**Background**

An integrator equips wine estates and needs a solar-powered mowing robot that keeps the grass short between and around the vines without daily attention. It fits each robot to one estate's rows, dock and radio equipment. The maker is a small field-robot workshop. Tools must pay for themselves at 50 robots a year, and its deburring drum takes pieces up to 300 mm. This is a middle-priced product: cost matters, but a season without breakdowns matters more.

**Goals**

- Mow a strip at least 270 mm wide, 50 to 100 mm high, set by hand without tools.
- Bring the blades within 15 mm of a trunk that the robot touches.
- Travel at 800 m/h or more and climb 20%.
- Draw 25 W on average and run 16 h on a full battery.
- Mow at least 5 h a day on sun alone, with five hours of full sun.
- Keep every wheel on the ground with one in a 70 mm rut.
- Drives last 3,000 h.
- Blades stand still within 2 s of the robot being lifted.

**Constraints**

- At most 900 mm long, 350 mm high, and 500 mm wide in any steering position; at most 30 kg.
- Takes 500 N at the nose from trunks; shoes, hoses and stones stay off the blades.
- Lives outdoors from -10 to 40 °C in rain, dust and wet clippings.
- The estate's dock lowers two 3 A contacts onto the robot's top, diagonally opposite, 250 mm apart lengthwise and 350 mm across, within 50 mm lengthwise and 8 mm across. A mains charger has a 5.5 x 2.1 plug.
- Carries the integrator's satellite receiver (56 x 40 mm), camera computer with modem (66 x 40 mm) and anti-theft tracker (68 x 40 mm), each under 25 mm high. The tracker stays live with the robot switched off.

**Design reasoning**

**What the vineyard asks of the machine**

I take 27 kg as the mass. On a 20% slope, with rolling drag of a tenth of the weight, the robot needs 27 x 9.81 x (0.196 + 0.1) = 78 N. Over four wheels of 87 mm radius that is 1.7 N m each. A drop at 5 g puts 330 N on one wheel. Running into a trunk at full speed brings about 0.9 J, which peaks at 500 N if the nose gives by 3.5 mm.

**Cutting up to the trunk**

A rotor between the axles is well protected but can't reach a trunk, so the blades go in the nose. One rotor for a 270 mm strip would make the robot 123 mm longer than two small ones, 911 mm in all, which is over the limit. I use two, with spindles 152 mm apart. Each carries three swinging blades that reach 73.5 mm when flung out, so the cut is 299 mm wide overall. The blades are hardened 420 stainless, 1 mm thick and ground on both edges, so reversing the motor brings up fresh edges.

A 4 mm aluminium guard meets the trunk 9 mm ahead of the blades. Below them hangs a 4 mm steel comb whose fingers turn up ahead of the blades, with gaps of 9.5 mm: grass enters, shoes and larger stones don't. The blades pass the front tyres by 4 mm, so set screws fix the axle's place in its saddles.

Each hub runs in two 6002 bearings and takes only torque from its motor, through a loose 5 mm hexagon. A lost blade leaves about 40 N turning at 4000 rpm, and the bearings carry that, not the motor. Their seals are the low-friction type, because plain contact seals would use up half of the motor's torque.

**Setting the height by hand**

Moving the hull on its wheels would also set the height, but would lift most of the 27 kg. I move only the carriage with motors, blades and comb. An acetal block slides on two 12 mm rods and is the nut of an M10 x 1.5 screw. That thread climbs at 3 degrees, far below its friction angle, so it holds itself. A bevel gearbox brings the drive out to a knob in the nose. It turns the screw twice for each turn of the knob, so 50 mm takes 17 turns. Rings on the comb's posts show the setting.

**Four driven wheels, no steering motor**

With two fixed axles the tyres scrub in every turn. At a friction of 0.7 that takes 0.7 x 265 N x 0.201 m = 37 N m, or 4.7 N m at each wheel, more than the drives are rated for, and it tears the turf. A steering motor would be a seventh drive to seal and feed. Instead the rear axle swivels freely by 20 degrees each way, and the difference in its wheel speeds turns it. An angle sensor on the kingpin reads the result.

The same axle rocks by 15 degrees each way on two shoulder screws in a fork, so one rear wheel can stand 89 mm below the other. At the end of that travel one wheel can put 330 N x 172 mm = 57 N m into the pivot. The hollow stainless kingpin, 25 mm outside and 14 mm inside, then sees 41 MPa. Its two polymer bushes, 21 mm apart from middle to middle, take 2.7 kN each, or 6.8 MPa.

**Knowing that it has been lifted**

The kingpin can also slide. When the robot is lifted, the rear axle sinks 8 mm and takes a steel ring away from an inductive switch. The ring ends 4.5 mm below the switch's face, three times its range. That releases a relay for each cutter motor on the main board, which shorts the windings and brakes it without help from the processor.

Not everyone can lift 27 kg or reach the rear switch of a moving robot, so a red button stands on the lid ahead of the panel, 60 mm right of the middle. It latches, releases the same relays and has the wheel drivers short their windings. Its head rises 18 mm above the panel, 30 mm from the nearest cell, so it shades the cells only when the sun is below 31°.

**Drives inside the axles**

Brushes last roughly 1,000 to 3,000 h, so all six motors are brushless. Each wheel has a 22 mm motor with a 32 mm planetary gearhead of 318:1, inside a 40 x 3 mm aluminium tube. Room for the gearhead sizes the tube, not stress. Two drives end to end leave 30 mm at the middle for their leads.

The drive gives 4.5 N m against the 1.7 needed, at 28 rpm. Its 7 mm hexagon carries a peak of 4.7 N m at 58 MPa on its flats and 73 MPa in torsion. The wheel's load goes into two 6001 bearings in the end cap, and the tyre's middle lies only 3 mm outboard of the outer bearing's, so the shaft hardly bends.

**Sun, battery and shell**

The top is given to a 640 x 332 mm panel. Its cells cover 0.174 m², which at 18% gives 31 W. The battery stores 420 Wh usable.

A folded aluminium hull would screen the aerials inside the nose and have many seams. Injection tools can't pay at 50 a year. Hull, lid and nose shield are therefore rotomoulded HDPE, 4 to 5 mm thick. This process needs generous radii and strays in size, and the design allows for that:

- The panel has 5 mm of play at each end and 2.5 mm at each side, since the lid shrinks in its mould and in frost.
- Foam gaskets are squeezed from 6 to 4 mm at lid and hatch.
- Sleeves carry the screws' preload, so the plastic can't creep.
- The shield's screws pass slots in the guard.

**Making fifty a year**

Plates, discs, guard and comb are laser-cut, and comb and hatch are then bent. Shafts, hubs, housings and caps are turned; fork, clamp and saddles are milled. Only the tyres and the three shells need moulds. Guard, comb, tray and axle tubes are too long for the drum, so their edges are broken by a programmed cutter.

**Leads and electronics**

One tray carries the main board, the solar charger and the integrator's three units. Front leads rise through a gland in the floor, and rear leads pass through the kingpin. The cutters' leads have a loop for the 50 mm of height travel. The tracker is fed ahead of the main switch through its own 1 A fuse. Two stainless bars on the rim meet the dock and, with two name plates, hold the panel down.

**Assembly and service**

Each wheel drive is built as a cartridge and slid into its tube. The front axle goes under the hull, then the cutting block into the nose, then the shield from the front. Rear pivot and axle follow, then battery, tray, lid, wheels, blades and comb. For cleaning, the shield draws off forward after six screws. The battery comes down with its hatch after four screws and a key lock. A blade disc hangs on three keyhole screws, so once the comb is off, after two screws, they need only be loosened.

**Check against the brief**

- Strip 270 mm: missed as one unbroken strip. It is 299 mm wide, but the two blade circles leave about 5 mm uncut between them. The spindles must be staggered so that their tracks overlap.
- Height 50 to 100 mm: met, without tools.
- 15 mm from a trunk: met only with the trunk straight ahead of a spindle (9 mm); missed at the nose's middle (up to 39 mm), at its corners (25 to 45 mm) and beside the blades, where the hull touches first (45 mm). The robot must drive up to a trunk nose first and off centre. I ask the buyer whether that will do; if not, the nose needs another cutter layout, which may cost length.
- 800 m/h: met, 918 m/h at 28 rpm.
- Climbing 20%: met on torque; grip on wet grass is to be tested. There is no brake, so holding on a slope by gear drag and shorted windings is to be tested too.
- 25 W: to be tested, and tight, since receiver, camera computer, tracker and cameras are rated at 0.6 + 2.5 + 0.2 + 2 x 0.5 = 4.3 W, and driving on level ground takes about 26.5 N x 0.255 m/s / 0.6 = 11 W. Whether the remaining 9 W is enough for the cutters and the board is to be worked out; if not, the blades must turn slower.
- 16 h: not shown. 420 / 25 = 16.8 h, if that draw holds, leaves 5% for cold or aged cells; a larger battery may be needed.
- 5 h on sun: 31 W x 5 h / 25 W = 6.2 h before charger losses; to be tested. Charging stops below 2 and above 44 °C in the cells, which frost or a hot day may reach. Then the sun gives nothing, so the battery still needs a way to be warmed and cooled.
- 70 mm rut: met with a rear wheel in it, 89 mm. With a front wheel in the rut, the comb touches the ground at cuts below about 90 mm and can hold that wheel up, so there it is missed. The front saddles stay clear at any cut. Their outer faces are 277 mm from the other wheel on a track of 344 mm, and there the hull sinks by 70 x 277 / 344 = 56 mm, and by 3 mm more at their front edges, since the nose dips. A pinch screw under the tube would put their feet 52 mm up, on the ground; it stands ahead of the tube instead, and the flat feet are 62 mm up, 3 mm clear on firm ground. Soft soil can swallow the 4 mm lugs, and calls for thinner feet. I ask the buyer whether rutted rows may be mown at 100 mm; whether the comb then stays clear is to be tested.
- 3,000 h: to be tested; the gearheads are the unknown.
- Blades still in 2 s: missed in a lift by the nose or by one side alone, which doesn't drop the rear axle and relies on the tilt sensor. In any other lift it is to be tested; I estimate under 0.5 s. Before release the front axle must be able to sink too and open a second switch, guided straight down so that its tyres stay clear of the blades. Still to be worked out are guides that keep those 4 mm with 330 N on one wheel, and their seals in the hull's floor. In a lift by one side the other front wheel still bears on the ground and can hold this axle up, so how to sense that lift is to be worked out too. The model doesn't have this yet: its front axle is bolted fast.
- Size: met, 788 mm long, 306 mm high, 400 mm wide running straight and under 430 mm at full swivel, against 900, 350 and 500 mm.
- Mass: met by estimate, 27 of 30 kg; to be weighed.
- 500 N at the nose, weather and the comb's protection: to be tested. If the guard gives by less than 3.5 mm, a trunk brings more than 500 N, and the nose needs a buffer.
- Dock: met; the contacts stray by up to 52 and 10 mm from the bars' middles, which are clear for 60 and 16 mm. Charger plug and the integrator's units: met, with a 5.5 x 2.1 socket and 55 mm of height over the tray.
- Cost: not costed; whether the four moulds pay at 50 a year must be reckoned first.

One more trade-off remains. The turning radius is 402 / tan 20° = 1.1 m, so tight headlands need reversing.

The buyer's two answers are needed before the moulds are ordered.

design.py (build123d, millimetres) builds the pieces and their assembly, and ends with product, the parts list, where each made piece names the folder of its shop programs. Its other words: bodies: what moves as one, the first standing still; joins: how the copies of a body hold; joints: a tree, each at 0 in the pose drawn; stops: copies that meet at the end of a range; couples: gears, screws, belts and cables; rolls: how it runs on the floor; cables: drawn only; order: each copy with the way it comes from, and how far; show: about six seconds of the product at work; along: threaded on before the wire is fixed; yearly: how many are made in a year; spec: the ratings, loads, sizes and flows of such a product; drives: what moves each axis; unit: two parts of one bought reducer or screw. Part 1 of 4:

FILE: design.py
"""Solar four-wheel-drive vineyard mower. The nose points to -x, the robot's left side to -y."""
import functools
import math

from build123d import *


# ---- Axes
FRONT_X, REAR_X, AXLE_Z = -213, 189, 87
SWIVEL = -17
SWIVEL_MAX, ROCK_MAX = 20, 15  # with both at their stops the tyres still clear the belly
DROP = 8  # the rear axle sinks so far when the robot is lifted, and that opens the lift switch
CUTTER_X, CUTTER_Y, CUT_R = -325, 76, 74.5  # two cutters, 300 wide in all; CUT_R is the most that a swinging blade reaches
CUT_LOW, CUT_HIGH, CUT_NOW = 50, 100, 80  # cutting height

# ---- Shell
HALF_W, NOSE_X, TAIL_X = 195, -382, 380
NOSE_R, TAIL_R, NOSE_CORNER, TAIL_CORNER = 1000, 480, 26, 56
FLOOR_Z, KEEL_Z, BROW_Z, DECK_Z = 112, 137, 234, 257
SHELL_WALL, LID_WALL, SHIELD_WALL = 5, 4, 4
SEAT_WALL, SEAT_PLAY = 4, 0.5  # under the three inner plates the wall is routed to this, the length of the sleeves in it
POWDER_R, PIN_GAIN = 1.5, 0.15  # the powder rounds the corners of a hollow, bridges its narrow gaps, and lies thicker on a core pin
EDGE_R, FLANK_R, BELLY_R, BLEND_R = 4, 6, 8, 2
SLOPE = math.tan(math.radians(1))  # draft of the flanks
FLANK_EDGE = [(-420, 191, 0), (-278, 178, 25), (-228, 197, 120), (-45, 227, 600), (90, 231, 900), (255, 229, 80), (310, 240, 80), (420, 240, 0)]  # x, z, radius
TUB_FOOT = [(-252, 147, 24), (15, 147, 22), (15, 119, 4), (42, 119, 12), (52, 84, 16), (262, 84, 30)]  # x, y, radius at the floor
TUB_HEAD = [(-254, 163, 24), (46, 163, 26), (46, 127, 6), (75, 127, 12), (85, 92, 16), (290, 92, 30)]  # the same at TUB_TOP
TUB_TOP = 247
KEEL_RAMP = (72, 100)
ARCH_R, ARCH_Y = 99, 136
BAY_X, BAY_Y, BAY_R = -263, 148, 28  # the nose bay between the cheeks
GRIP_X, GRIP_W, GRIP_Y, GRIP_Z = -55, 54, 128, 141  # finger notches in the belly
FLANK_CUPS, CUP_LEDGE = [(-315, 226, 43, 4), (-271, 225, 31, 4)], (3.5, 1.5)  # x, z, diameter, depth; width and height of the ledge round their floors
SEAM_LINE = (252, 1, 0.6)  # the fine groove under the seam: z, width, depth
CHEEK_CUPS = [(163, 237, 26, 2.5), (165, 208, 22, 2.5)]  # y, z, diameter, depth
CUP_WEB = [(22, 4), (26, 10), (30, 10)], 1.2  # bridge from the large cup up to the deck, and its thickness
FLANK_SCREW_XS, FLANK_SCREW_Z = (-32, 199), 247
DECK_OPENING = (32, 258, 25)  # in from the edge, to x, corner radius
TRANSOM_Z, SWITCH_Y, SOCKET_Y, VENT_Y, FITTING_HOLE = 190, 0, -34, 34, 12.2  # rear wall of the keel

# ---- Lid, panel and what holds it
SEAL_GAP, FOAM_T, FOAM_W = 2, 3, 6  # the foam under the panel, fitted and free
THICK_GAP, THICK_FOAM_T, GASKET_W, GASKET_IN, COLLAR_GAP = 4, 6, 9, 23, 3  # where the faces stray more: lid and hatch, and round the junction box
GROOVE_Z = DECK_Z + SEAL_GAP - THICK_GAP  # the lid's gasket lies in a groove inside the screws, so what seeps down their wells runs out through the seam
LID_Z, RIM_Z, PANEL_Z = DECK_Z + SEAL_GAP, 291, 288
PANEL_X, PANEL_L, PANEL_W, PANEL_T, PANEL_R = 4, 640, 332, 3, 3
PANEL_END_GAP, PANEL_SIDE_GAP = 5, 2.5  # the lid shrinks round the panel, in its mould and in frost
SEAT_Z = PANEL_Z - PANEL_T - SEAL_GAP
CELL_ROWS, CELL_COLUMNS, CELL_PITCH, CELL_GAP, CELL_T = 20, 3, (29.4, 107.6), 2, 0.5
BUS_OFF, BUS_W = 8, 1.5  # the ribbons across the panel's margins
JUNCTION_X, JUNCTION = 215, (40, 56, 12)
NOTCH_Z, NOTCH_ROOT, NOTCH_FLARE = 279, 26, 66  # notches in nose and tail: floor, half width at the panel and 90 further out
STRIP_XS, STRIP_Y, STRIP_L, STRIP_W, STRIP_T, STRIP_PITCH, STRIP_HOLE_OUT = (-141, 113), 177, 152, 32, 2, 128, 3
STRIP_SLOT = 6  # under each screw's head, along the strip: the lid's inserts stray by 1.8 in their pitch
BARS = [(STRIP_XS[0], -1), (STRIP_XS[1], 1)]  # x and side of the charging bars
NAME_PLATES, BAR_MIDDLES = [(x, -side) for x, side in BARS], [(x, side * STRIP_Y) for x, side in BARS]
STRIP_HOLES = [(x + k * STRIP_PITCH / 2, side * (STRIP_Y + STRIP_HOLE_OUT)) for x, side in BARS + NAME_PLATES for k in (-1, 1)]
BAR_LEAD_Y = 145  # where a bar's lead leaves the lid
WELL_D, WELL_IN, WELL_Z, SIDE_WELL_XS, END_WELL_Y = 13, 13, LID_Z + 7, (-236, -14, 208), 100
OUTER_WEB, INNER_WEB = [(LID_Z, 4.5), (274, 4.8), (278, 5.6), (RIM_Z, 6.4)], [(279, 2), (282, 6.2), (RIM_Z, 8)]  # bridges to the outer wall and to the panel's recess: z, half width
BAND_WEB, STRIP_WEB = [(LID_Z, 7.2), (273, 7.2)], [(282, 0.5), (284, 3.5), (PANEL_Z, 5)]  # the same behind the side step, and from the strips' bosses
BOSS_WEB, TAIL_WEB = [(243.5, 1.5), (245.5, 3.6), (249, 4.3), (DECK_Z, 8.5)], [(243, 6.5), (248, 4.7), (DECK_Z, 7.5)]  # in the shell, from its bosses to the wall
FLANK_WEB = [(FLANK_SCREW_Z, 6.8), (DECK_Z, 8)]  # and from those in its flanks to the deck
WEB_ROOT, WEB_FLARE = 6, 5  # a bridge to the outer wall starts so far from the screw, and flares at 45 degrees
SIDE_WELLS = [Plane((x, side * (HALF_W - WELL_IN), 0), x_dir=(0, 0, 1), z_dir=(0, side, 0)) for x in SIDE_WELL_XS for side in (-1, 1)]  # z looks outward
END_WELLS = [Plane((end - way * r + run, side * END_WELL_Y, 0), x_dir=(0, 0, 1), z_dir=(run, side * END_WELL_Y, 0))
             for end, way, r in ((NOSE_X, -1, NOSE_R), (TAIL_X, 1, TAIL_R)) for run in [way * math.sqrt((r - WELL_IN) ** 2 - END_WELL_Y ** 2)] for side in (-1, 1)]
WELLS = [(well.origin.X, well.origin.Y) for well in SIDE_WELLS + END_WELLS]
LID_BAND = (-65, 240, 12, 1.5)  # the shallow step in each side, over the seam: from x, to x, height, depth
LID_RIB_XS, LID_RIB = (-190, -20, 150), (20, 250, 10)  # stiffening grooves underneath
ANTENNA_X, ANTENNA, ANTENNA_PITCH = -345, (36, 32, 14), 14
ANTENNA_SCREWS, ANTENNA_SEAT = [(ANTENNA_X, side * ANTENNA_PITCH / 2) for side in (-1, 1)], (8, NOTCH_Z - 3.5)  # spot faces inside the lid
GROMMET_XS, GROMMET_HOLE = (-321, 329), 6
RED_BUTTON, RED_BUTTON_D, RED_BUTTON_L = (-338, 60), 16, 19  # the stop button, on the lid ahead of the panel, right of the middle
RED_BUTTON_PORT, RED_BUTTON_LEAD = (-336.5, 60, 28, 28, 8), (-216, 24)  # its nut passes the port; its lead runs in the lid's hollow and leaves it here

# ---- Nose shield and guard
SHIELD_PLAN = [(-398, 146, 38), (-312, 146, 50), (-265, 134, 37)]  # x, y, radius
SHIELD_TOP, SKIRT_Z, SKIRT_LEDGE, SHOULDER_R, SHIELD_LEAN = 230, 134, 10, 18, 4
SKIRT_GAP = (58, 34, 20)  # the skirt dies away under the vee: half width at its front and at the back, depth
FACET_Z, FACET, FACET_DEPTH = 190, [(-48, 22, 8), (60, 66, 8)], 3  # the vee in its face: up from FACET_Z, half width, radius
CAMERA_Y, CAMERA_D = 24, 16
SHIELD_XS, SHIELD_SLOT = (-375, -356), (110, 12)  # floor and top are open from these x to the back, so that the shield draws off forward for cleaning: half width, radius
SHIELD_SCREWS = [(x, side * y) for x, y in ((-383, 76), (-350, 126), (-292, 121)) for side in (-1, 1)]  # their heads lie outside the blade discs, which rise beside them at the highest cut
SHIELD_SCREW_SLOT = (7, 4.8)  # in the guard, each pointing at the pattern's middle, so that the shield may shrink by 0.8% more or less and stays centred; ISO 273 coarse across
GUARD_T, GUARD_NOSE, GUARD_Y, GUARD_R = 4, -408, 160, 46  # it meets a trunk 9 from the blades
GUARD_WAIST, GUARD_TAIL = (-304, -254, 142), (-230, 80)  # between the tyres: from x, to x, half width; the tail passes between the saddles
GUARD_BOLTS = [(-238.5, y) for y in (-62, -22, 22, 62)]

# ---- Comb: it rides with the cutters, and z counts from the blades' underside
COMB_T, COMB_BEND, COMB_Z, COMB_TOP, COMB_R = 4, 8, -8, 7, CUT_R + 4  # its fingers turn up ahead of the blades, COMB_R from the spindles
FINGER_W, FINGER_PITCH, FINGERS, CORNER_FINGERS = 6, 15.5, 14, 4
CHEEK_XS = (-353, -306)  # beside the blades, up to the tyres
COMB_BAR = [(-375, 98, 0), (-386, 98, 0), (-346, 138, 0), (-318, 138, 0), (-345, 98, 20), (-345, 15, 12), (-262, 15, 12)]  # x, y, radius; the spine runs back between the cutters
POST_XS, POST_D, POST_TAP, TICK, TICK_PITCH = (-364, -275), 14, 14, (0.8, 0.3), 10  # the cutting height is read from their rings, under the guard

# ---- Wheels; along an axle, z counts from the robot's middle
WHEEL_R, CARCASS_R, TYRE_W, TYRE_Z, TYRE_SHOULDER = 87, 83, 50, 172, 6
SIDEWALL_RING = (70, 3, 0.8)  # radius, width, depth
LUGS, LUG_L, LUG_W, LUG_OFF, LUG_ANGLE, LUG_DRAFT = 20, 33, 3.5, 9, 42, 25
DISC_D, DISC_T, DISC_PCD, DISC_SCREWS = 114, 3, 80, 6
HUB_D, HUB_PCD, HUB_WASHER_T, HUB_PILOT = 32, 22, 2, 10
RIM_D, RIM_BORE, RIM_L, INNER_DISC_BORE = 100, 70, 42, 44
DISC_Z = TYRE_Z + RIM_L / 2

# ---- Wheel drives
B6001, B6002 = (12, 28, 8, 17.1), (15, 32, 9, 20.4)  # bore, outside, width, inner ring
SEAT_OVER = 0.01  # k5 on a shaft
TUBE_D, TUBE_WALL, TUBE_END, TUBE_SEAT = 40, 3, 168, 34.2
CLAMP_BORE, CLAMP_LEAD = TUBE_D + 0.1, 0.5  # saddles and clamp slide on, and a set screw, finger tight in a spot, places and clocks each before it is pinched
TUBE_SPOT, CLAMP_SPOT_Y = (5.2, 18.5), 15  # diameter, and distance from the axis
GEAR_Z, GEAR_D, GEAR_L, GEAR_PCD, MOTOR_D, MOTOR_L = 113, 32, 43, 26, 22, 55  # 32 planetary gearhead on a 22 brushless motor with Hall sensors
BOSS_D, BOSS_L, SHAFT_IN = 16, 2, 12  # face of gearhead and cutter motor
GEAR_SHAFT, CUTTER_SHAFT = (8, 7, 13, 10), (6, 5, 12.5, 6.5)  # diameter, hexagon, length, grip; 4.7 N m presses the flats with 58 MPa and twists the shaft with 73
HEX_PLAY, CHIP_ROOM = 0.1, 4  # the sockets are loose, so that only torque reaches the motors
CAP_Z, CAP_END, SEAL = 125, 182, (15, 26, 7)
WHEEL_BEARING_ZS = (141, 165)
BEARING_TOP = WHEEL_BEARING_ZS[1] + B6001[2]
ORING_Z, ORING, ORING_GROOVE = 158, (31, 2), (31.1, 2.65)
CAP_SCREW_Z, CAP_SPOT, SHAFT_Z = 131, (11, 19.2), GEAR_Z + GEAR_SHAFT[2] - GEAR_SHAFT[3]  # spot faces: diameter, and distance from the axis
FLANGE_SEAT_Z, FLANGE_SINK = GEAR_Z + 4, 6
CLIP_12, CLIP_15, CLIP_20 = (11.5, 1, 1.1), (14.3, 1, 1.1), (19, 1.2, 1.3)  # DIN 471: groove diameter, thickness, groove width
SADDLE_Y, SADDLE_L, SADDLE_W, SADDLE_PITCH, SADDLE_TAP = 95, 60, 20, 44, 12
SADDLE_FOOT, SADDLE_SLIT_Z, SADDLE_EAR_Z, SADDLE_PINCH_X, SADDLE_PINCH_TOP = -25, -10, -19, -25, 4  # the pinch screw stands ahead of the tube, so that the flat foot clears the ground with a front wheel in a rut
SADDLE_H = FLOOR_Z - AXLE_Z
SADDLE_BOLTS = [(FRONT_X + i * SADDLE_PITCH / 2, k * SADDLE_Y) for k in (-1, 1) for i in (-1, 1)]

# ---- Rear pivot
CLAMP_X, CLAMP_Y, CLAMP_TOP, CLAMP_FOOT, CLAMP_CHAMFER, SLIT, PINCH_Y, PINCH_Z, PINCH_SEAT, PINCH_TAP = 34, 22, 26, -34, 3, 2, 11, -26, 12, 15
CLAMP_PORT = 18
PIN_D, PIN_L, PIN_THREAD, BUSH_D, BUSH_L, BUSH_FLANGE = 10, 16, 13, 12, 15, 1  # ISO 7379 shoulder screws in flanged bushes
FORK_GAP, FORK_X, FORK_Y, FORK_FOOT, FORK_CHAMFER, FORK_TOP = CLAMP_X + BUSH_FLANGE + 0.1, 49.5, 22, AXLE_Z - 16, 8, 129.5
BRIDGE_Z = AXLE_Z + CLAMP_TOP * math.cos(math.radians(ROCK_MAX)) + CLAMP_Y * math.sin(math.radians(ROCK_MAX))  # the clamp's shoulders stop on it
KING_D, KING_PCD, KING_PILOT, KING_FLANGE, KING_TAP, KING_NECK, FORK_SINK, FORK_LEAD = 25, 31, 18, (40, 18), 11, 20, 5.5, 1
PIVOT_FLANGE, PIVOT_D, PIVOT_PCD, PIVOT_TOP, PIVOT_SEAL = (110, 6), 60, 94, 201, (KING_FLANGE[0], 52, 7)
PIVOT_Z, THRUST_Z = KEEL_Z - PIVOT_FLANGE[1], FORK_TOP + KING_FLANGE[1]
KING_BUSH = (KING_D, 28, 16, 35, 1.5)  # bore, outside, length, flange and its thickness; the kingpin turns and slides in two
PIVOT_SHOULDER, DROP_RING = 183, (KING_NECK, 32, 4)
RING_Z = PIVOT_SHOULDER + KING_BUSH[4] + DROP
LIFT_Z, LIFT_D, LIFT_PITCH, LIFT_L, LIFT_GAP = RING_Z + 3, 5, 0.5, 30, 0.6  # the lift switch sees the ring only while the robot stands on its rear wheels; lifted, the ring lies three times its range under its face
SENSOR_H, SENSOR_HUB, SENSOR_COLLAR, SENSOR_PITCH = 8, 26, 14, 49
SENSOR_SET_Z = PIVOT_TOP + SENSOR_H + SENSOR_COLLAR - 3
STOP_T, STOP_X, STOP_BACK, STOP_SCREWS = 9, 30, 47, [(-11, 39), (11, 39)]
STOP_TOE, STOP_TOE_Y = 4, 32  # it meets the fork when that has dropped, and ends where the rocking tube rises
STOP_APEX = FORK_Y / math.cos(math.radians(SWIVEL_MAX))

# ---- Cutters, z counting from the blades' underside
BLADES, BLADE_R, BLADE_W, BLADE_T, BLADE_EYE, BLADE_BEVEL = 3, 42, 18, 1, 8.4, 20
BLADE_L = 31  # from the eye; the two cutters' blades stay 3 apart however they swing
CUT_DISC_D, CUT_DISC_T, CUT_DISC_Z, KEY_PCD, KEY_EYE, KEY_TWIST, KEY_SEAT = 100, 4, 1.6, 28, 8.5, 40, (8, 1.5)
CUT_PILOT, PILOT_L, PILOT_CONE = 12, 3.5, 16  # the cone at the pilot's root fits the disc's countersunk side only
BLADE_WASHER = (12, 1.2, 8, -0.1)  # flange, its thickness, sleeve, flange top
HUB_Z, HUB_FLANGE = CUT_DISC_Z + CUT_DISC_T, (42, 8)
BELL_D, BELL_Z, BELL_PCD, BELL_BEARING_ZS, BELL_WEB_Z, CUT_MOTOR_Z = 56, 8, 48, (15.5, 29.5), 44, 48
BELL_SHOULDER, KEEPER_Z, KEEPER_L = BELL_BEARING_ZS[1] + B6002[2], BELL_BEARING_ZS[1] - 2.1, 14  # two set screws reach under the upper bearing
HUB_TOP = CUT_MOTOR_Z - CUTTER_SHAFT[2] + CUTTER_SHAFT[3]
CUT_MOTOR_D, CUT_MOTOR_L, CUT_MOTOR_PCD, CUT_MOTOR_TAIL = 32, 72, 22, (20, 8)
CARRIER_Z = FLOOR_Z - CUT_LOW  # at the lowest cut the carrier lies on the guard
COVER_D, COVER_FOOT, COVER_WALL, COVER_TOP, COVER_PORT = 36, 40, 1.5, 132, (10, 125)  # port: diameter, z
COVER_RING_Z, COVER_RING, COVER_GROOVE = 57, (36, 2), (36.8, 2.65)
PLATE_T = 6
ROD_X, ROD_Y, ROD_D, ROD_SPIGOT, ROD_TAP = -299, 25, 12, (7, 3.5), 17
LEAD_D, LEAD_PITCH, LEAD_NUT, LEAD_COLLAR = 10, 1.5, 25, (16, 3)  # the height screw stands between the rods
TOP_PLATE_Z = BROW_Z - PLATE_T
BLOCK_XS, BLOCK_Y, BLOCK_H, BLOCK_NOTCH = (ROD_X - 16, ROD_X + 16), 38, TOP_PLATE_Z - CUT_HIGH - CARRIER_Z - PLATE_T, 26
BLOCK_SCREWS = [(ROD_X + i * 10, k * 12) for i in (-1, 1) for k in (-1, 1)]
BEVEL_XS, BEVEL_W, BEVEL_Z, BEVEL_RATIO, BEVEL_HUB = (ROD_X - 18, ROD_X + 12), 24, 195, 2, (12, 24)  # bought bevel gearbox under the top plate
BEVEL_SCREWS, BEVEL_TAP, BEVEL_SHAFT = [(ROD_X - 11, 0), (ROD_X + 5, 0)], 8, (6, 2.5, 14)  # both shafts: diameter, flat, length
KNOB_D, KNOB_GRIP, KNOB_L, KNOB_STEM, KNOB_EYE, KNOB_SET = 24, 26, 80, 16, (5, 6), 7  # it stands out of the shield's vee, 100 over the highest blade
KNOB_X, KNOB_Z = BEVEL_XS[0] - 0.8, 208
NOSE_GLANDS = [(-331, side * 34) for side in (-1, 1)]

# ---- Battery, inner plates and electronics
BATTERY, BATTERY_SCREWS = (82, 212, 76), [(GRIP_X + i * 28, k * 85) for i in (-1, 1) for k in (-1, 1)]
HATCH_T, HATCH_Z, HATCH_TAB, HATCH_TAB_Y, HATCH_TAB_TOP, HATCH_EYE = 3, FLOOR_Z - THICK_GAP, 42, GRIP_Y + 4, 135, (12, 124)  # the tabs are grips; eye: diameter, z
HATCH_OPENING = [(-153, 16, 8), (-100, 16, 6), (-100, 110, 8), (-10, 110, 8)]  # x, y, radius
HATCH_LAP, HATCH_EAR, HATCH_BEND, HATCH_TAB_R = 10, 21, 4, 4
HATCH_SCREWS = [(x, side * 70) for x in (HATCH_OPENING[2][0] - 14, HATCH_OPENING[3][0] + 14) for side in (-1, 1)]  # upright, so that they draw the gasket tight
LOCK_X, LOCK_D, LOCK_FLATS, LOCK_CAM, LOCK_PLAY = -118, 19, 16, 28, 0.15
FLOOR_PLATE, KEEL_PLATE = [(-244, 112, 11), (-164, 112, 11)], [(112, 68, 14), (248, 68, 14)]  # x, y, radius
NOSE_PLATE = [(-346, 48, 60), (-340, 112, 11), (-306, 112, 11), (-284, 44, 20)]
AERIALS, AERIAL, AERIAL_PITCH, AERIAL_EAR = [(-325, side * 80) for side in (-1, 1)], (24, 38, 10), 48, 3  # of tracker and modem, ahead of the panel and under plastic only
TRAY_Z, TRAY_T, STANDOFF_D = 202, 2, 4.2
TRAY = [(-240, 112, 8), (20, 112, 8), (60, 72, 8), (140, 72, 8)]
FRONT_PILLARS, REAR_PILLARS = [(-200, side * 62) for side in (-1, 1)], [(124, side * 56) for side in (-1, 1)]
TRAY_PORT = (-222, 0, 24)
BOARD_X, BOARD_L, BOARD_W, BOARD_R, BOARD_T, BOARD_Z = -70, 170, 120, 3, 1.6, TRAY_Z + 10
BOARD_HOLES = [(i * 79, k * 54) for i in (-1, 0, 1) for k in (-1, 1)]
SOCKETS = {"left cutter": (-66, -51), "left cutter Halls": (-54, -51), "front left": (-38, -51), "dock": (-15, -51), "battery": (20, -51), "switch": (42, -51), "rear left": (62, -51),
           "right cutter": (-66, 51), "right cutter Halls": (-54, 51), "front right": (-38, 51), "charger": (-15, 51), "solar": (20, 51), "rear right": (42, 51), "angle": (64, 51),
           "receiver": (-77, -24), "modem": (-77, 24), "tracker": (77, -22), "lift": (78, 22), "stop": (-77, 0)}  # on the main board
MODULES = {"receiver": (-200, -88, 56, 40), "modem": (-200, 88, 66, 40), "solar": (80, 32, 76, 52), "tracker": (80, -28, 68, 40)}  # x, y, length, width

# ---- Fasteners
PITCH = {3: 0.5, 4: 0.7, 5: 0.8, 6: 1, 8: 1.25, 10: 1.5}
CLEAR = {3: 3.4, 4: 4.5, 5: 5.5, 6: 6.6}
BUTTON_HEAD = {3: (5.7, 1.65), 4: (7.6, 2.2), 5: (9.5, 2.75), 6: (10.5, 3.3)}  # ISO 7380
CAP_HEAD = {3: (5.5, 3), 4: (7, 4), 5: (8.5, 5)}  # ISO 4762
SINK, SINK_5 = 2.24, 9.5  # ISO 10642 head, times d; counterbore for an M5 cap screw
GLAND_THREAD, GLAND_PITCH, GLAND_LONG, GLAND_SEAL_Z = 20, 1.5, 10, 16
CABLE_WAY, CORD_D, CORD_PITCH, SEAL_L, SEAL_TIGHT = 14, 4, 4.6, 8, 1  # glands, tube ports and kingpin pass a plug of 10 x 6 beside a lead; a split rubber seal then shuts them
TUBE_GROMMET_Z = 13  # low in the tube, so that the rear leads have 18 to flex in as the axle rocks
INSERT_D, INSERT_KNURL = {4: 5.6, 5: 6.4}, {4: 6.3, 5: 7.1}  # heat-set brass inserts: the moulded hole, and the knurl that melts into it
INSERT_L, INSERT_HOLE, INSERT_FLANGE = 8, 9.5, 8.5  # each stands in a closed boss, so that no water follows a screw
SLEEVE_D, LID_SLEEVE_D, SLEEVE_TIGHT = 10, 8, 0.08  # steel sleeves take the screws' preload, so that the plastic can't creep from under it
NYLON = {3: (3.2, 7, 0, 0.5), 4: (4.3, 9, 0, 0.8), 5: (5.3, 10, 0, 1)}  # sealing washers
ANTENNA_LEAD_D, BAR_LEAD_D, BAR_HOLE = 2.8, 2.5, 5
WASHER_T, WASHER_GAP = 1.5, 1.2  # rubber sealing washers, free and fitted


# ---- Helpers
def rounded_polygon(corners, inset=0):
    """A face through (u, v, radius) corners, listed anticlockwise, drawn in by inset."""
    points, turns = [Vector(c[0], c[1]) for c in corners], []
    for k, here in enumerate(points):
        come, go = (here - points[k - 1]).normalized(), (points[(k + 1) % len(points)] - here).normalized()
        angle = math.atan2(come.cross(go).Z, come.dot(go))
        inward = Vector(0, 0, 1).cross(come + go).normalized()
        here += inward * inset / math.cos(angle / 2)
        radius = max(corners[k][2] - inset * math.copysign(1, angle), 0) if corners[k][2] else 0
        reach, rise = radius * abs(math.tan(angle / 2)), math.copysign(radius / math.cos(angle / 2) - radius, angle)
        turns.append((here - come * reach, here + inward * rise, here + go * reach))
    with BuildSketch(mode=Mode.PRIVATE) as sketch:
        with BuildLine():
            for k, (start, middle, end) in enumerate(turns):
                Line(turns[k - 1][2], start)
                if (end - start).length > 1e-6:
                    ThreePointArc(start, middle, end)
        make_face()
    face = sketch.sketch.face()
    return face if face.normal_at().Z > 0 else -face


def both_sides(half):
    """The corners of an outline that is symmetric about the x axis, anticlockwise."""
    return [(x, -y, r) for x, y, r in half] + half[::-1]


def shell_plan(inset=0):
    y = HALF_W - inset
    nose = NOSE_X + NOSE_R - math.sqrt((NOSE_R - inset) ** 2 - y * y)
    tail = TAIL_X - TAIL_R + math.sqrt((TAIL_R - inset) ** 2 - y * y)
    with BuildSketch(mode=Mode.PRIVATE) as sketch:
        with BuildLine():
            Line((nose, -y), (tail, -y))
            ThreePointArc((tail, -y), (TAIL_X - inset, 0), (tail, y))
            Line((tail, y), (nose, y))
            ThreePointArc((nose, y), (NOSE_X + inset, 0), (nose, -y))
        make_face()
        fillet([v for v in sketch.vertices() if v.X < 0], max(NOSE_CORNER - inset, 8))
        fillet([v for v in sketch.vertices() if v.X > 0], TAIL_CORNER - inset)
    return sketch.sketch.face()


def band(face, width):
    """A strip along the edge of a face."""
    edge = face.outer_wire()
    return Face(edge.offset_2d(width / 2), [edge.offset_2d(-width / 2)])


def level(z):
    return Plane.XY.offset(z)


def creases(solid, hollow=False):
    """The sharp outside edges of a solid, or its sharp inside ones."""
    sides, found = {}, []
    for face in solid.faces():
        for edge in face.edges():
            sides.setdefault(edge, []).append((face, edge))
    for (one, edge), (other, _) in (pair for pair in sides.values() if len(pair) == 2):
        a, b = one.normal_at(edge @ 0.5), other.normal_at(edge @ 0.5)
        if a.get_angle(b) > 4 and (a.cross(b).dot(edge % 0.5) < 0) == hollow:
            found.append(edge)
    return found


def pocket(corners, floor, depth, draft, root, inset):
    """A drafted pocket tool that opens upward from z = floor, with a root radius."""
    lean = math.tan(math.radians(draft))
    grow = inset * math.tan(math.radians(45 - draft / 2))
    with BuildPart(mode=Mode.PRIVATE) as body:
        loft([level(floor - inset) * rounded_polygon(corners, -grow), level(floor + depth) * rounded_polygon(corners, -grow - (depth + inset) * lean)], ruled=True)
        fillet(body.faces().sort_by(Axis.Z)[0].edges(), root + inset)
    return body.part


def box_corners(x, y, length, width, radius):
    return [(x + i * length / 2, y + k * width / 2, radius) for i, k in ((-1, -1), (1, -1), (1, 1), (-1, 1))]


def chamfered(corners):
    """A turned section from (diameter, z) or (diameter, z, chamfer) corners, as (radius, z) points."""
    points, found = [Vector(c[0] / 2, c[1]) for c in corners], []
    for k, here in enumerate(points):
        cuts = [(points[k - 1] - here).normalized() * corners[k][2], (points[(k + 1) % len(points)] - here).normalized() * corners[k][2]] if len(corners[k]) > 2 else [Vector()]
        found += [(round((here + cut).X, 4), round((here + cut).Y, 4)) for cut in cuts]
    return found


def section(corners):
    """The face that revolves about z into a turned piece."""
    return Plane.XZ * Face(Wire.make_polygon(chamfered(corners)))


def tap_drill(d):
    return round((d - PITCH[d]) * 10 + 0.01) / 10


def drill_point(d):
    return d / 2 / math.tan(math.radians(59))


def tapped(d, depth):
    """A blind tapped hole under z = 0; its drill goes three pitches further."""
    core, deep = tap_drill(d), depth + 3 * PITCH[d]
    return Solid.revolve(section([(0, 0), (d, 0), (d, -depth), (core, -depth), (core, -deep), (0, -deep - drill_point(core))]), 360, Axis.Z)


def round_about(pcd, count, start=0):
    """Points on a bolt circle."""
    return [(pcd / 2 * math.cos(math.radians(start + 360 * k / count)), pcd / 2 * math.sin(math.radians(start + 360 * k / count))) for k in range(count)]


def spanned(x0, x1, half, radius):
    return box_corners((x0 + x1) / 2, 0, x1 - x0, 2 * half, radius)


UP, DOWN = (Align.CENTER, Align.CENTER, Align.MIN), (Align.CENTER, Align.CENTER, Align.MAX)


# ---- Rotomoulded pieces: each body gives its outside at inset 0, and its hollow at inset = wall
def tub(inset):
    with BuildPart(mode=Mode.PRIVATE) as body:
        loft([level(FLOOR_Z) * rounded_polygon(both_sides(TUB_FOOT), inset), level(TUB_TOP) * rounded_polygon(both_sides(TUB_HEAD), inset)], ruled=True)
        side = [(NOSE_X, FLOOR_Z, 0), (KEEL_RAMP[0], FLOOR_Z, 25), (KEEL_RAMP[1], KEEL_Z, 25), (TAIL_X, KEEL_Z, 0), (TAIL_X, RIM_Z, 0), (NOSE_X, RIM_Z, 0)]
        extrude(Plane.XZ * rounded_polygon(side, inset), amount=HALF_W, both=True, mode=Mode.INTERSECT)
        fillet([e for e in creases(body.solid()) if e.center().Z < BROW_Z], BELLY_R - inset)
    return body.part


def arch(inset):
    with BuildPart(mode=Mode.PRIVATE) as body:
        with BuildSketch(Plane((FRONT_X, inset - ARCH_Y, AXLE_Z), x_dir=(0, 0, -1), z_dir=(0, -1, 0))):
            Circle(ARCH_R + inset)
        extrude(amount=38 + inset)
        fillet(body.edges().filter_by(GeomType.CIRCLE).sort_by(Axis.Y)[-1], EDGE_R + inset)
    return body.part


def grip_notch(inset):
    with BuildPart(mode=Mode.PRIVATE) as body:
        with Locations((GRIP_X, inset - GRIP_Y, GRIP_Z + inset)):
            Box(GRIP_W + 2 * inset, 50, 60, align=(Align.CENTER, Align.MAX, Align.MAX))
        fillet(body.edges(), EDGE_R + 1 + inset)
    return body.part


def nose_bay(inset):
    with BuildPart(mode=Mode.PRIVATE) as body:
        with BuildSketch(Plane.YZ.offset(BAY_X + inset)), Locations((0, BROW_Z - 60)):
            RectangleRounded(2 * (BAY_Y + inset), 2 * (60 + inset), BAY_R + inset)
        extrude(amount=-160)
        fillet(body.faces().sort_by(Axis.X)[-1].edges(), EDGE_R + inset)
    return body.part


def flank_plane(x, side, z):
    return Plane((x, side * (HALF_W - (DECK_Z - z) * SLOPE), z), z_dir=(0, side, -SLOPE))


def cheek_plane(y, z):
    turn = math.asin(y / NOSE_R)
    return Plane((NOSE_X + NOSE_R * (1 - math.cos(turn)) + (DECK_Z - z) * SLOPE, y, z), z_dir=(-math.cos(turn), math.sin(turn), 0))


TRANSOM_LEAN = (TUB_HEAD[-1][0] - TUB_FOOT[-1][0]) / (TUB_TOP - FLOOR_Z)
TRANSOM_WALL = SHELL_WALL / math.hypot(1, TRANSOM_LEAN)
TRANSOM_SEAT = -TRANSOM_WALL - WASHER_GAP


def transom_plane(y):
    return Plane((TUB_FOOT[-1][0] + (TRANSOM_Z - FLOOR_Z) * TRANSOM_LEAN, y, TRANSOM_Z), x_dir=(0, 1, 0), z_dir=(1, 0, -TRANSOM_LEAN))


def outward(x, y):
    return Plane((x, y, 0), x_dir=(0, 0, 1), z_dir=(0, y, 0))


def web(plane, steps, length, flare=0):
    """Where the powder bridges a gap: (height, half width) steps along the plane's x, drawn out along its z."""
    ends = [plane.offset(out) * rounded_polygon(both_sides([(z, half + more, 0) for z, half in steps])) for out, more in ((0, 0), (length, flare))]
    return Solid.make_loft([end.outer_wire() for end in ends], ruled=True)


def wall_web(well, steps):
    return web(well.offset(WEB_ROOT), steps, WEB_FLARE, WEB_FLARE)


def cup(plane, d, depth, radius, inset):
    """A round recess under that plane."""
    with BuildPart(mode=Mode.PRIVATE) as body:
        with BuildSketch(plane.offset(-depth - inset)):
            Circle(d / 2 + inset)
        extrude(amount=depth + inset + 1)
        fillet(body.edges().filter_by(GeomType.CIRCLE).sort_by(Axis(plane.origin, plane.z_dir))[0], radius + inset)
    return body.part


def cups(inset):
    """The round recesses in flanks and cheeks."""
    wide, high = CUP_LEDGE
    flanks = [(flank_plane(x, side, z), *size) for x, z, d, depth in FLANK_CUPS for size in ((d, depth - high), (d - 2 * wide, depth)) for side in (-1, 1)]
    return [cup(*size, 1, inset) for size in flanks] + [cup(cheek_plane(side * y, z), *size, BLEND_R, inset) for y, z, *size in CHEEK_CUPS for side in (-1, 1)]


def insert_seats(planes, d, inset):
    """Core pins stand on the mould, and the powder wraps each in a boss."""
    return [cup(plane, INSERT_D[d], INSERT_HOLE, 0.5, inset + PIN_GAIN * bool(inset)) for plane in planes]


def upward(points, z):
    return [Plane((x, y, z)) for x, y in points]


def downward(points, z):
    return [Plane((x, y, z), z_dir=(0, 0, -1)) for x, y in points]


FLANK_PLANES = [flank_plane(x, side, FLANK_SCREW_Z) for x in FLANK_SCREW_XS for side in (-1, 1)]
CUTTERS = [(CUTTER_X, side * CUTTER_Y) for side in (-1, 1)]
RODS, POSTS = [(ROD_X, side * ROD_Y) for side in (-1, 1)], [(x, 0) for x in POST_XS]
SLEEVES = downward(SADDLE_BOLTS + GUARD_BOLTS, FLOOR_Z) + downward([(REAR_X + x, y) for x, y in round_about(PIVOT_PCD, 6)], KEEL_Z) + downward(RODS, BROW_Z)
PLATE_SEATS = [(FLOOR_PLATE, FLOOR_Z + SEAT_WALL), (KEEL_PLATE, KEEL_Z + SEAT_WALL), (NOSE_PLATE, BROW_Z + SEAT_WALL)]


@functools.cache
def shell_body(inset=0):
    with BuildPart(mode=Mode.PRIVATE) as body:
        loft([level(DECK_Z - inset - 90) * shell_plan(inset + 90 * SLOPE), level(DECK_Z - inset) * shell_plan(inset)], ruled=True)
        side = FLANK_EDGE + [(FLANK_EDGE[-1][0], RIM_Z, 0), (FLANK_EDGE[0][0], RIM_Z, 0)]
        extrude(Plane.XZ * rounded_polygon(side, inset), amount=2 * HALF_W, both=True, mode=Mode.INTERSECT)
        fillet([e for e in creases(body.solid()) if e.center().Z < TUB_TOP], FLANK_R - inset)
        add(tub(inset))
        fillet(creases(body.solid(), hollow=True), BLEND_R + inset)
        left = [arch(inset), grip_notch(inset)]
        add([*left, *[tool.mirror(Plane.XZ) for tool in left], nose_bay(inset)], mode=Mode.SUBTRACT)
        if inset:
            fillet(creases(body.solid()), POWDER_R)
        else:
            fillet([e for e in creases(body.solid()) if e.center().Z < DECK_Z - 1], EDGE_R)
            fillet(body.faces().sort_by(Axis.Z)[-1].edges(), BLEND_R)
        add(cups(inset), mode=Mode.SUBTRACT)
        add(insert_seats(upward(WELLS, DECK_Z) + downward(HATCH_SCREWS, FLOOR_Z), 5, inset) + insert_seats(FLANK_PLANES, 4, inset), mode=Mode.SUBTRACT)
        if not inset:
            z, width, depth = SEAM_LINE
            extrude(level(z) * band(shell_plan(), 2 * depth), amount=width, mode=Mode.SUBTRACT)
        else:
            x, z = FLANK_CUPS[0][:2]
            add([web(Plane((x, side * (HALF_W - inset - CUP_WEB[1]), z), x_dir=(0, 0, 1), z_dir=(0, side, 0)), CUP_WEB[0], inset) for side in (-1, 1)], mode=Mode.SUBTRACT)
            add([wall_web(well, TAIL_WEB if well.origin.X > DECK_OPENING[1] else BOSS_WEB) for well in SIDE_WELLS + END_WELLS], mode=Mode.SUBTRACT)
            with Locations([(x, y, DECK_Z) for x, y in WELLS if x > DECK_OPENING[1]]):  # in the flat tail they reach the floor
                Cylinder(INSERT_D[5] / 2 + inset + 2 * PIN_GAIN, DECK_Z - FLANK_EDGE[-1][1], align=DOWN, mode=Mode.SUBTRACT)
            add([web(outward(x, side * HALF_W), FLANK_WEB, -INSERT_HOLE - 3) for x in FLANK_SCREW_XS for side in (-1, 1)], mode=Mode.SUBTRACT)
    return body.part


def shell_holes():
    """Every drilled hole of the shell: the plane of its mouth and its diameter."""
    return [*[(plane, SLEEVE_D) for plane in SLEEVES], *[(plane, GLAND_THREAD + 1) for plane in downward([(FRONT_X, 0)], FLOOR_Z) + downward(NOSE_GLANDS, BROW_Z)],
            *[(transom_plane(y), FITTING_HOLE) for y in (SWITCH_Y, SOCKET_Y, VENT_Y)]]


def through_wall(plane, d, wall):
    return Solid.make_cylinder(d / 2, wall + 2, plane.offset(-wall - 1))


def opening(corners, z, wall):
    """A routed opening in the wall that lies over z."""
    return Solid.extrude(level(z - 1) * rounded_polygon(corners), (0, 0, wall + 2))


def deck_opening():
    inset, end, radius = DECK_OPENING
    with BuildSketch(mode=Mode.PRIVATE) as sketch:
        add(shell_plan(inset))
        split(bisect_by=Plane.YZ.offset(end), keep=Keep.BOTTOM)
        fillet(sketch.vertices().group_by(Axis.X)[-1], radius)
    return sketch.sketch.face()


@functools.cache
def make_shell():
    with BuildPart() as shell:
        add(shell_body())
        add(shell_body(SHELL_WALL), mode=Mode.SUBTRACT)
        extrude(level(DECK_Z - SHELL_WALL - 1) * deck_opening(), amount=2 * SHELL_WALL, dir=(0, 0, 1), mode=Mode.SUBTRACT)
        extrude(level(GROOVE_Z) * band(shell_plan(GASKET_IN), GASKET_W), amount=THICK_GAP, dir=(0, 0, 1), mode=Mode.SUBTRACT)
        for corners, z in PLATE_SEATS:
            extrude(level(z) * rounded_polygon(both_sides(corners), -SEAT_PLAY), amount=PLATE_T, mode=Mode.SUBTRACT)
        add([opening(both_sides(HATCH_OPENING), FLOOR_Z, SHELL_WALL), through_wall(Plane((REAR_X, 0, KEEL_Z + SHELL_WALL)), PIVOT_D + 1, SHELL_WALL),
             *[through_wall(plane, d, SHELL_WALL) for plane, d in shell_holes()]], mode=Mode.SUBTRACT)
    return shell.part


@functools.cache
def lid_body(inset=0):
    high = RIM_Z - LID_Z
    with BuildPart(mode=Mode.PRIVATE) as body:
        loft([level(LID_Z + inset) * shell_plan(inset), level(RIM_Z - inset) * shell_plan(inset + (high - 2 * inset) * SLOPE)], ruled=True)
        if not inset:
            fillet(body.faces().sort_by(Axis.Z)[-1].edges(), EDGE_R)
            fillet(body.faces().sort_by(Axis.Z)[0].edges(), BLEND_R)
        add(pocket(box_corners(PANEL_X, 0, PANEL_L + 2 * PANEL_END_GAP, PANEL_W + 2 * PANEL_SIDE_GAP, PANEL_R), SEAT_Z, 12, 3, 1, inset), mode=Mode.SUBTRACT)
        for way in (-1, 1):
            root = PANEL_X + way * (PANEL_L / 2 - 2)
            add(pocket(both_sides([(root, NOTCH_ROOT, 6), (root + way * 90, NOTCH_FLARE, 6)][::way]), NOTCH_Z, 16, 20, 3, inset), mode=Mode.SUBTRACT)
        add([pocket(box_corners(x, side * STRIP_Y, STRIP_L + 4, 2 * STRIP_W, 3), PANEL_Z, 6, 10, 1, inset) for x, side in BARS + NAME_PLATES], mode=Mode.SUBTRACT)
        add([pocket(box_corners(x, 0, *LID_RIB[:2], 8), -LID_Z - LID_RIB[2], 14, 10, 4, inset).mirror(Plane.XY) for x in LID_RIB_XS], mode=Mode.SUBTRACT)
        if inset:
            fillet(creases(body.solid()), POWDER_R)
        x0, x1, rise, depth = LID_BAND
        step = rounded_polygon([(x0 - rise, LID_Z - rise, 0), (x1 + rise, LID_Z - rise, 0), (x1 - rise, LID_Z + rise, 3), (x0 + rise, LID_Z + rise, 3)], -0.6 * inset)
        step = extrude(Plane.XZ.offset(HALF_W - depth - inset) * step, amount=2 * depth, mode=Mode.PRIVATE)
        add([step, step.mirror(Plane.XZ)], mode=Mode.SUBTRACT)
        add(insert_seats(upward(STRIP_HOLES, PANEL_Z), 4, inset), mode=Mode.SUBTRACT)
        with Locations([(x, y, WELL_Z - inset) for x, y in WELLS]):
            Cone(WELL_D / 2 - 0.5 + inset, WELL_D / 2 + inset, high, align=UP, mode=Mode.SUBTRACT)
        if inset:
            add([wall_web(well, OUTER_WEB) for well in SIDE_WELLS + END_WELLS] + [web(well, INNER_WEB, -WELL_D) for well in SIDE_WELLS], mode=Mode.SUBTRACT)
            add([wall_web(well, BAND_WEB) for well in SIDE_WELLS if x0 < well.origin.X < x1] + [web(outward(x, y), STRIP_WEB, -WELL_D) for x, y in STRIP_HOLES], mode=Mode.SUBTRACT)
    return body.part


JUNCTION_PLAN = box_corners(JUNCTION_X, 0, *JUNCTION[:2], 3)
LID_TOP_OPENING = box_corners(JUNCTION_X, 0, JUNCTION[0] + 2 * COLLAR_GAP, JUNCTION[1] + 2 * COLLAR_GAP, 3 + COLLAR_GAP)
LID_PORTS = [box_corners(JUNCTION_X, 0, 30, 30, 12), box_corners(ANTENNA_X + 14, 0, 44, 28, 8), box_corners(*RED_BUTTON_PORT)]


def lid_holes():
    """Every drilled hole of the lid: the plane of its mouth, its diameter and the wall."""
    over = lambda points, z, d, wall=LID_WALL: [(Plane((x, y, z)), d, wall) for x, y in points]
    return [*over(WELLS, WELL_Z, LID_SLEEVE_D, WELL_Z - LID_Z), *over(BAR_MIDDLES, PANEL_Z, BAR_HOLE),
            *over(ANTENNA_SCREWS, NOTCH_Z, CLEAR[3]), *over([(x, 0) for x in GROMMET_XS], NOTCH_Z, GROMMET_HOLE),
            *over([RED_BUTTON], RIM_Z, RED_BUTTON_D + 0.5), (Plane((*RED_BUTTON_LEAD, LID_Z), z_dir=(0, 0, -1)), 10, LID_WALL),
            *[(Plane((x, side * BAR_LEAD_Y, LID_Z), z_dir=(0, 0, -1)), 10, LID_WALL) for x, side in BARS]]


@functools.cache
def make_lid():
    with BuildPart() as lid:
        add(lid_body())
        add(lid_body(LID_WALL), mode=Mode.SUBTRACT)
        add([opening(LID_TOP_OPENING, SEAT_Z - LID_WALL, LID_WALL), *[opening(port, LID_Z, LID_WALL) for port in LID_PORTS],
             *[through_wall(*hole) for hole in lid_holes()]], mode=Mode.SUBTRACT)
        with Locations(level(ANTENNA_SEAT[1])), Locations(ANTENNA_SCREWS):
            Cylinder(ANTENNA_SEAT[0] / 2, LID_WALL, align=DOWN, mode=Mode.SUBTRACT)
    return lid.part


def facet_plane(y=0, depth=0):
    """The shield's leaning face, or the floor of its vee; x points up along it."""
    lean = math.tan(math.radians(SHIELD_LEAN))
    return Plane((SHIELD_PLAN[0][0] + SKIRT_LEDGE + (FACET_Z - SKIRT_Z) * lean, y, FACET_Z), x_dir=(lean, 0, 1), z_dir=(-1, 0, lean)).offset(-depth)


@functools.cache
def shield_body(inset=0):
    plan, lean, front = both_sides(SHIELD_PLAN), math.tan(math.radians(SHIELD_LEAN)), SHIELD_PLAN[0][0]
    gap = [(front + SKIRT_GAP[2], SKIRT_GAP[1], 2), (front, SKIRT_GAP[0], 24)]
    with BuildPart(mode=Mode.PRIVATE) as skirt:
        extrude(level(FLOOR_Z + inset) * rounded_polygon(both_sides(gap + SHIELD_PLAN), inset), amount=SKIRT_Z - FLOOR_Z - 2 * inset)
        fillet(skirt.faces().sort_by(Axis.Z)[-1].edges(), 6 - inset)
    with BuildPart(mode=Mode.PRIVATE) as body:
        loft([level(z) * rounded_polygon(plan, inset + SKIRT_LEDGE + (z - SKIRT_Z) * lean) for z in (FLOOR_Z + inset, SHIELD_TOP - inset)], ruled=True)
        fillet(body.faces().sort_by(Axis.Z)[-1].edges(), SHOULDER_R - inset)
        add(skirt)
        fillet(creases(body.solid(), hollow=True), 3 + inset)
        if not inset:
            fillet(body.faces().sort_by(Axis.Z)[0].edges(), BLEND_R)
        add(facet_plane() * pocket(both_sides(FACET), -FACET_DEPTH, 8, 35, 3, inset), mode=Mode.SUBTRACT)
        add(insert_seats(downward(SHIELD_SCREWS, FLOOR_Z), 4, inset), mode=Mode.SUBTRACT)
    return body.part


def shield_slot(front):
    return rounded_polygon(spanned(front, SHIELD_PLAN[-1][0] + 20, *SHIELD_SLOT))


def shield_holes():
    """For the cameras and the knob: the plane of the mouth, and the diameter."""
    face = facet_plane(0, FACET_DEPTH).origin.X + (KNOB_Z - FACET_Z) * math.tan(math.radians(SHIELD_LEAN))
    return [*[(facet_plane(side * CAMERA_Y, FACET_DEPTH), CAMERA_D + 0.5) for side in (-1, 1)], (Plane((face - 1, 0, KNOB_Z), z_dir=(-1, 0, 0)), KNOB_D + 2)]


@functools.cache
def make_nose_shield():
    with BuildPart() as shield:
        add(shield_body())
        add(shield_body(SHIELD_WALL), mode=Mode.SUBTRACT)
        for front, high in zip(SHIELD_XS, (2 * SHIELD_WALL, SHIELD_TOP)):
            extrude(level(FLOOR_Z - 1) * shield_slot(front), amount=high, mode=Mode.SUBTRACT)
        add([through_wall(plane, d, SHIELD_WALL + 2) for plane, d in shield_holes()], mode=Mode.SUBTRACT)
    return shield.part


# ---- Gaskets and strips
def make_lid_gasket():
    with BuildPart() as gasket:
        extrude(band(shell_plan(GASKET_IN), GASKET_W), amount=THICK_FOAM_T, dir=(0, 0, 1))
    return gasket.part


def make_panel_gasket():
    """Cushions the panel under the four strips; rain that passes it runs off through the notches."""
    with BuildPart() as gasket:
        with BuildSketch():
            RectangleRounded(PANEL_L - 12, PANEL_W - 2, FOAM_W + 2)
            offset(amount=-FOAM_W, mode=Mode.SUBTRACT)
        extrude(amount=FOAM_T)
    return gasket.part

def make_junction_collar():
    """The panel's seal: it sits on the junction box and is squeezed by a third in the lid's opening."""
    with BuildPart() as collar:
        with BuildSketch():
            add(rounded_polygon(JUNCTION_PLAN, -1.5 * COLLAR_GAP))
            add(rounded_polygon(JUNCTION_PLAN), mode=Mode.SUBTRACT)
        extrude(amount=THICK_FOAM_T)
    return collar.part


def make_hatch_gasket():
    with BuildPart() as gasket:
        with BuildSketch():
            add(rounded_polygon(both_sides(HATCH_OPENING), -GASKET_W))
            add(rounded_polygon(both_sides(HATCH_OPENING)), mode=Mode.SUBTRACT)
        extrude(amount=THICK_FOAM_T)
    return gasket.part


def make_strip():
    """Charging bar or name plate; its inner edge holds the panel down."""
    with BuildPart() as strip:
        with BuildSketch():
            RectangleRounded(STRIP_L, STRIP_W, 2)
            with Locations((0, STRIP_HOLE_OUT)), GridLocations(STRIP_PITCH, 0, 2, 1):
                SlotOverall(STRIP_SLOT, CLEAR[4], mode=Mode.SUBTRACT)
        extrude(amount=STRIP_T)
    return strip.part


# ---- Plates
def make_guard():
    start, end, waist = GUARD_WAIST
    outline = [(GUARD_NOSE, GUARD_Y, GUARD_R), (start, GUARD_Y, 6), (start, waist, 4), (end, waist, 20), (end, GUARD_TAIL[1], 8), (*GUARD_TAIL, 8)]
    middle = sum(x for x, _ in SHIELD_SCREWS) / len(SHIELD_SCREWS)
    with BuildPart() as guard:
        extrude(rounded_polygon(both_sides(outline)), amount=GUARD_T)
        for points, d in ((CUTTERS, BELL_D + 3), (POSTS, POST_D + 2), (GUARD_BOLTS, CLEAR[5]), (RODS, ROD_SPIGOT[0]), ([(ROD_X, 0)], LEAD_D)):
            with Locations(points):
                Hole(d / 2)
        with BuildSketch(), Locations([Pos(x, y) * Rot(0, 0, math.degrees(math.atan2(y, x - middle))) for x, y in SHIELD_SCREWS]):
            SlotOverall(*SHIELD_SCREW_SLOT)
        extrude(amount=GUARD_T, mode=Mode.SUBTRACT)
    return guard.part


def make_floor_plate():
    with BuildPart() as plate:
        extrude(rounded_polygon(both_sides(FLOOR_PLATE)), amount=PLATE_T)
        for points, d in ((SADDLE_BOLTS, CLEAR[5]), (GUARD_BOLTS, 5), (FRONT_PILLARS, 4), ([(FRONT_X, 0)], GLAND_THREAD)):
            with Locations(points):
                Hole(d / 2)
    return plate.part


def make_keel_plate():
    with BuildPart() as plate:
        extrude(rounded_polygon(both_sides(KEEL_PLATE)), amount=PLATE_T)
        with Locations((REAR_X, 0)):
            Hole(PIVOT_D / 2 + 0.2)
            with PolarLocations(PIVOT_PCD / 2, 6):
                Hole(CLEAR[5] / 2)
        with Locations(REAR_PILLARS):
            Hole(2)
    return plate.part


AERIAL_SCREWS = [(x, y + k * AERIAL_PITCH / 2) for x, y in AERIALS for k in (-1, 1)]


def make_nose_plate():
    with BuildPart() as plate:
        extrude(rounded_polygon(both_sides(NOSE_PLATE)), amount=PLATE_T)
        for points, d in ((RODS, CLEAR[5]), (NOSE_GLANDS, GLAND_THREAD), (AERIAL_SCREWS, 3)):
            with Locations(points):
                Hole(d / 2)
    return plate.part


def make_top_plate():
    with BuildPart() as plate:
        extrude(rounded_polygon(both_sides([(BEVEL_XS[0], BEVEL_W / 2, 6), (ROD_X - 8, BLOCK_Y, 6), (BLOCK_XS[1], BLOCK_Y, 6)])), amount=PLATE_T)
        with Locations(RODS):
            Hole(ROD_SPIGOT[0] / 2)
        with Locations(level(PLATE_T)), Locations(BEVEL_SCREWS):
            CounterSinkHole(CLEAR[4] / 2, SINK * 4 / 2, PLATE_T, 90)
    return plate.part


def module_screws(name):
    x, y, length, _ = MODULES[name]
    return [(x + k * (length / 2 - 7), y) for k in (-1, 1)]


def make_tray():
    with BuildPart() as tray:
        extrude(rounded_polygon(both_sides(TRAY)), amount=TRAY_T)
        for points, d in ((FRONT_PILLARS + REAR_PILLARS, CLEAR[4]), ([(BOARD_X + x, y) for x, y in BOARD_HOLES], STANDOFF_D),
                          ([p for name in MODULES for p in module_screws(name)], CLEAR[3]), ([TRAY_PORT[:2]], TRAY_PORT[2])):
            with Locations(points):
                Hole(d / 2)
    return tray.part


def hatch_outline(reach, corner=0):
    """The hatch seen from above, its two tabs running out to y = reach."""
    (nose, tongue, _), (front, _, _), (_, half, _), (rear, _, _) = HATCH_OPENING
    lap, ear, tab = HATCH_LAP, HATCH_EAR, HATCH_TAB / 2
    return both_sides([(nose - lap, tongue + lap, 14), (front - ear, tongue + lap, 4), (front - ear, half + lap, 20), (GRIP_X - tab, half + lap, 2), (GRIP_X - tab, reach, corner),
                       (GRIP_X + tab, reach, corner), (GRIP_X + tab, half + lap, 2), (rear + ear, half + lap, 20)])


def lock_section(play=0):
    """The double-D of a 19 cam lock."""
    with BuildSketch(mode=Mode.PRIVATE) as sketch:
        Circle(LOCK_D / 2 + play)
        Rectangle(2 * LOCK_D, LOCK_FLATS + 2 * play, mode=Mode.INTERSECT)
    return sketch.sketch.face()


def make_battery_hatch():
    """z = 0 is its upper face."""
    t, r, y, rise = HATCH_T, HATCH_BEND, HATCH_TAB_Y, HATCH_TAB_TOP - HATCH_Z
    with BuildPart() as hatch:
        extrude(rounded_polygon(hatch_outline(y - r)), amount=-t)
        tab = [(y - r - 1, -t, 0), (y + t, -t, r + t), (y + t, rise, 0), (y, rise, 0), (y, 0, r), (y - r - 1, 0, 0)]
        extrude(Plane.YZ.offset(GRIP_X) * rounded_polygon(tab), amount=HATCH_TAB / 2, both=True)
        fillet(hatch.edges().filter_by(Axis.Y).group_by(Axis.Z)[-1], HATCH_TAB_R)
        add(hatch.part.mirror(Plane.XZ))
        with Locations(Plane.XZ), Locations((GRIP_X, HATCH_EYE[1] - HATCH_Z)):
            Hole(HATCH_EYE[0] / 2)
        with Locations(HATCH_SCREWS):
            Hole(CLEAR[6] / 2)  # wide, for the moulding's scatter
        with Locations(BATTERY_SCREWS):
            Hole(CLEAR[4] / 2)
        extrude(Pos(LOCK_X, 0) * lock_section(LOCK_PLAY), amount=-t, mode=Mode.SUBTRACT)
    return hatch.part


def make_main_board():
    with BuildPart() as board:
        with BuildSketch():
            RectangleRounded(BOARD_L, BOARD_W, BOARD_R)
            with Locations(BOARD_HOLES):
                Circle(1.6, mode=Mode.SUBTRACT)
        extrude(amount=BOARD_T)
    return board.part


# ---- Wheels
def make_tyre():
    """Its inner web is 2 wider than the rim and 2 smaller, so that discs and rim grip it."""
    half, web, recess = TYRE_W / 2, RIM_L / 2 + 1, DISC_D / 2 + 0.5
    ring, wide, deep = SIDEWALL_RING
    side = [(RIM_D / 2 - 1, web, 0.5), (recess, web, 0.5), (recess + 1, half, 1.5), (ring - wide / 2, half, 0), (ring, half - deep, 1), (ring + wide / 2, half, 0), (CARCASS_R, half, TYRE_SHOULDER)]
    spread = 6 * math.tan(math.radians(LUG_DRAFT))
    with BuildPart(mode=Mode.PRIVATE) as lug:
        with BuildSketch(Plane.YZ.offset(WHEEL_R - 6)), Locations((0, LUG_OFF)):
            SlotOverall(LUG_L + spread, LUG_W + 2 * spread, rotation=90 + LUG_ANGLE)
        with BuildSketch(Plane.YZ.offset(WHEEL_R + 0.1)), Locations((0, LUG_OFF)):
            SlotOverall(LUG_L - spread, LUG_W, rotation=90 + LUG_ANGLE)
        loft(ruled=True)
        Cylinder(WHEEL_R, TYRE_W, rotation=(0, 0, 180), mode=Mode.INTERSECT)
    with BuildPart() as tyre:
        revolve(Plane.XZ * rounded_polygon(both_sides(side)))
        with PolarLocations(0, LUGS, 4):
            add(lug.part)
        with PolarLocations(0, LUGS, 4 + 180 / LUGS):
            add(lug.part.mirror(Plane.XY))
    return tyre.part


RIM = [(RIM_BORE, -RIM_L / 2, 0.5), (RIM_D, -RIM_L / 2, 1), (RIM_D, RIM_L / 2, 1), (RIM_BORE, RIM_L / 2, 0.5)]
RIM_TAP = 11


def make_rim():
    with BuildPart() as rim:
        revolve(section(RIM))
        with Locations(level(RIM_L / 2), Plane((0, 0, -RIM_L / 2), x_dir=(1, 0, 0), z_dir=(0, 0, -1))), PolarLocations(DISC_PCD / 2, DISC_SCREWS):
            add(tapped(4, RIM_TAP), mode=Mode.SUBTRACT)
    return rim.part


def make_outer_disc():
    with BuildPart() as disc:
        Cylinder(DISC_D / 2, DISC_T, align=UP)
        Hole(HUB_PILOT / 2 + 0.1)
        with PolarLocations(DISC_PCD / 2, DISC_SCREWS):
            Hole(CLEAR[4] / 2)
        with PolarLocations(HUB_PCD / 2, 4):
            Hole(CLEAR[4] / 2)
    return disc.part


def make_inner_disc():
    with BuildPart() as disc:
        Cylinder(DISC_D / 2, DISC_T, align=UP)
        Hole(INNER_DISC_BORE / 2)
        with PolarLocations(DISC_PCD / 2, DISC_SCREWS):
            Hole(CLEAR[4] / 2)
    return disc.part


def make_hub_washer():
    with BuildPart() as washer:
        Cylinder(HUB_D / 2, HUB_WASHER_T, align=UP)
        Hole(HUB_PILOT / 2 + 0.1)
        with PolarLocations(HUB_PCD / 2, 4):
            Hole(CLEAR[4] / 2)
    return washer.part


# ---- Axles
TUBE_BORE = TUBE_D - 2 * TUBE_WALL
TUBE_HALF = [(TUBE_BORE, GEAR_Z - 3), (TUBE_SEAT, GEAR_Z - 2), (TUBE_SEAT, TUBE_END - 2), (TUBE_SEAT + 1.4, TUBE_END), (TUBE_D, TUBE_END, 0.3)]
AXLE_TUBE = TUBE_HALF + [(c[0], -c[1], *c[2:]) for c in TUBE_HALF[::-1]]
TUBE_SPOT_ZS = (-SADDLE_Y, -CLAMP_SPOT_Y, SADDLE_Y)


def make_axle_tube():
    with BuildPart() as tube:
        revolve(section(AXLE_TUBE))
        with Locations(Plane.YZ), Locations((0, -CAP_SCREW_Z), (0, CAP_SCREW_Z)):
            Hole(CLEAR[5] / 2)
        with GridLocations(2 * CAP_SPOT[1] + TUBE_WALL, 0, 2, 1), Locations((0, 0, -CAP_SCREW_Z), (0, 0, CAP_SCREW_Z)):
            Cylinder(CAP_SPOT[0] / 2, TUBE_WALL, rotation=(0, 90, 0), mode=Mode.SUBTRACT)
        with Locations(Plane.ZX):
            Cylinder(CABLE_WAY / 2, TUBE_D, align=UP, mode=Mode.SUBTRACT)
        with Locations(Plane.YZ.offset(TUBE_SPOT[1])), Locations([(0, z) for z in TUBE_SPOT_ZS]):
            Cylinder(TUBE_SPOT[0] / 2, TUBE_WALL, align=UP, mode=Mode.SUBTRACT)
    return tube.part


CAP_D = TUBE_SEAT - 0.06
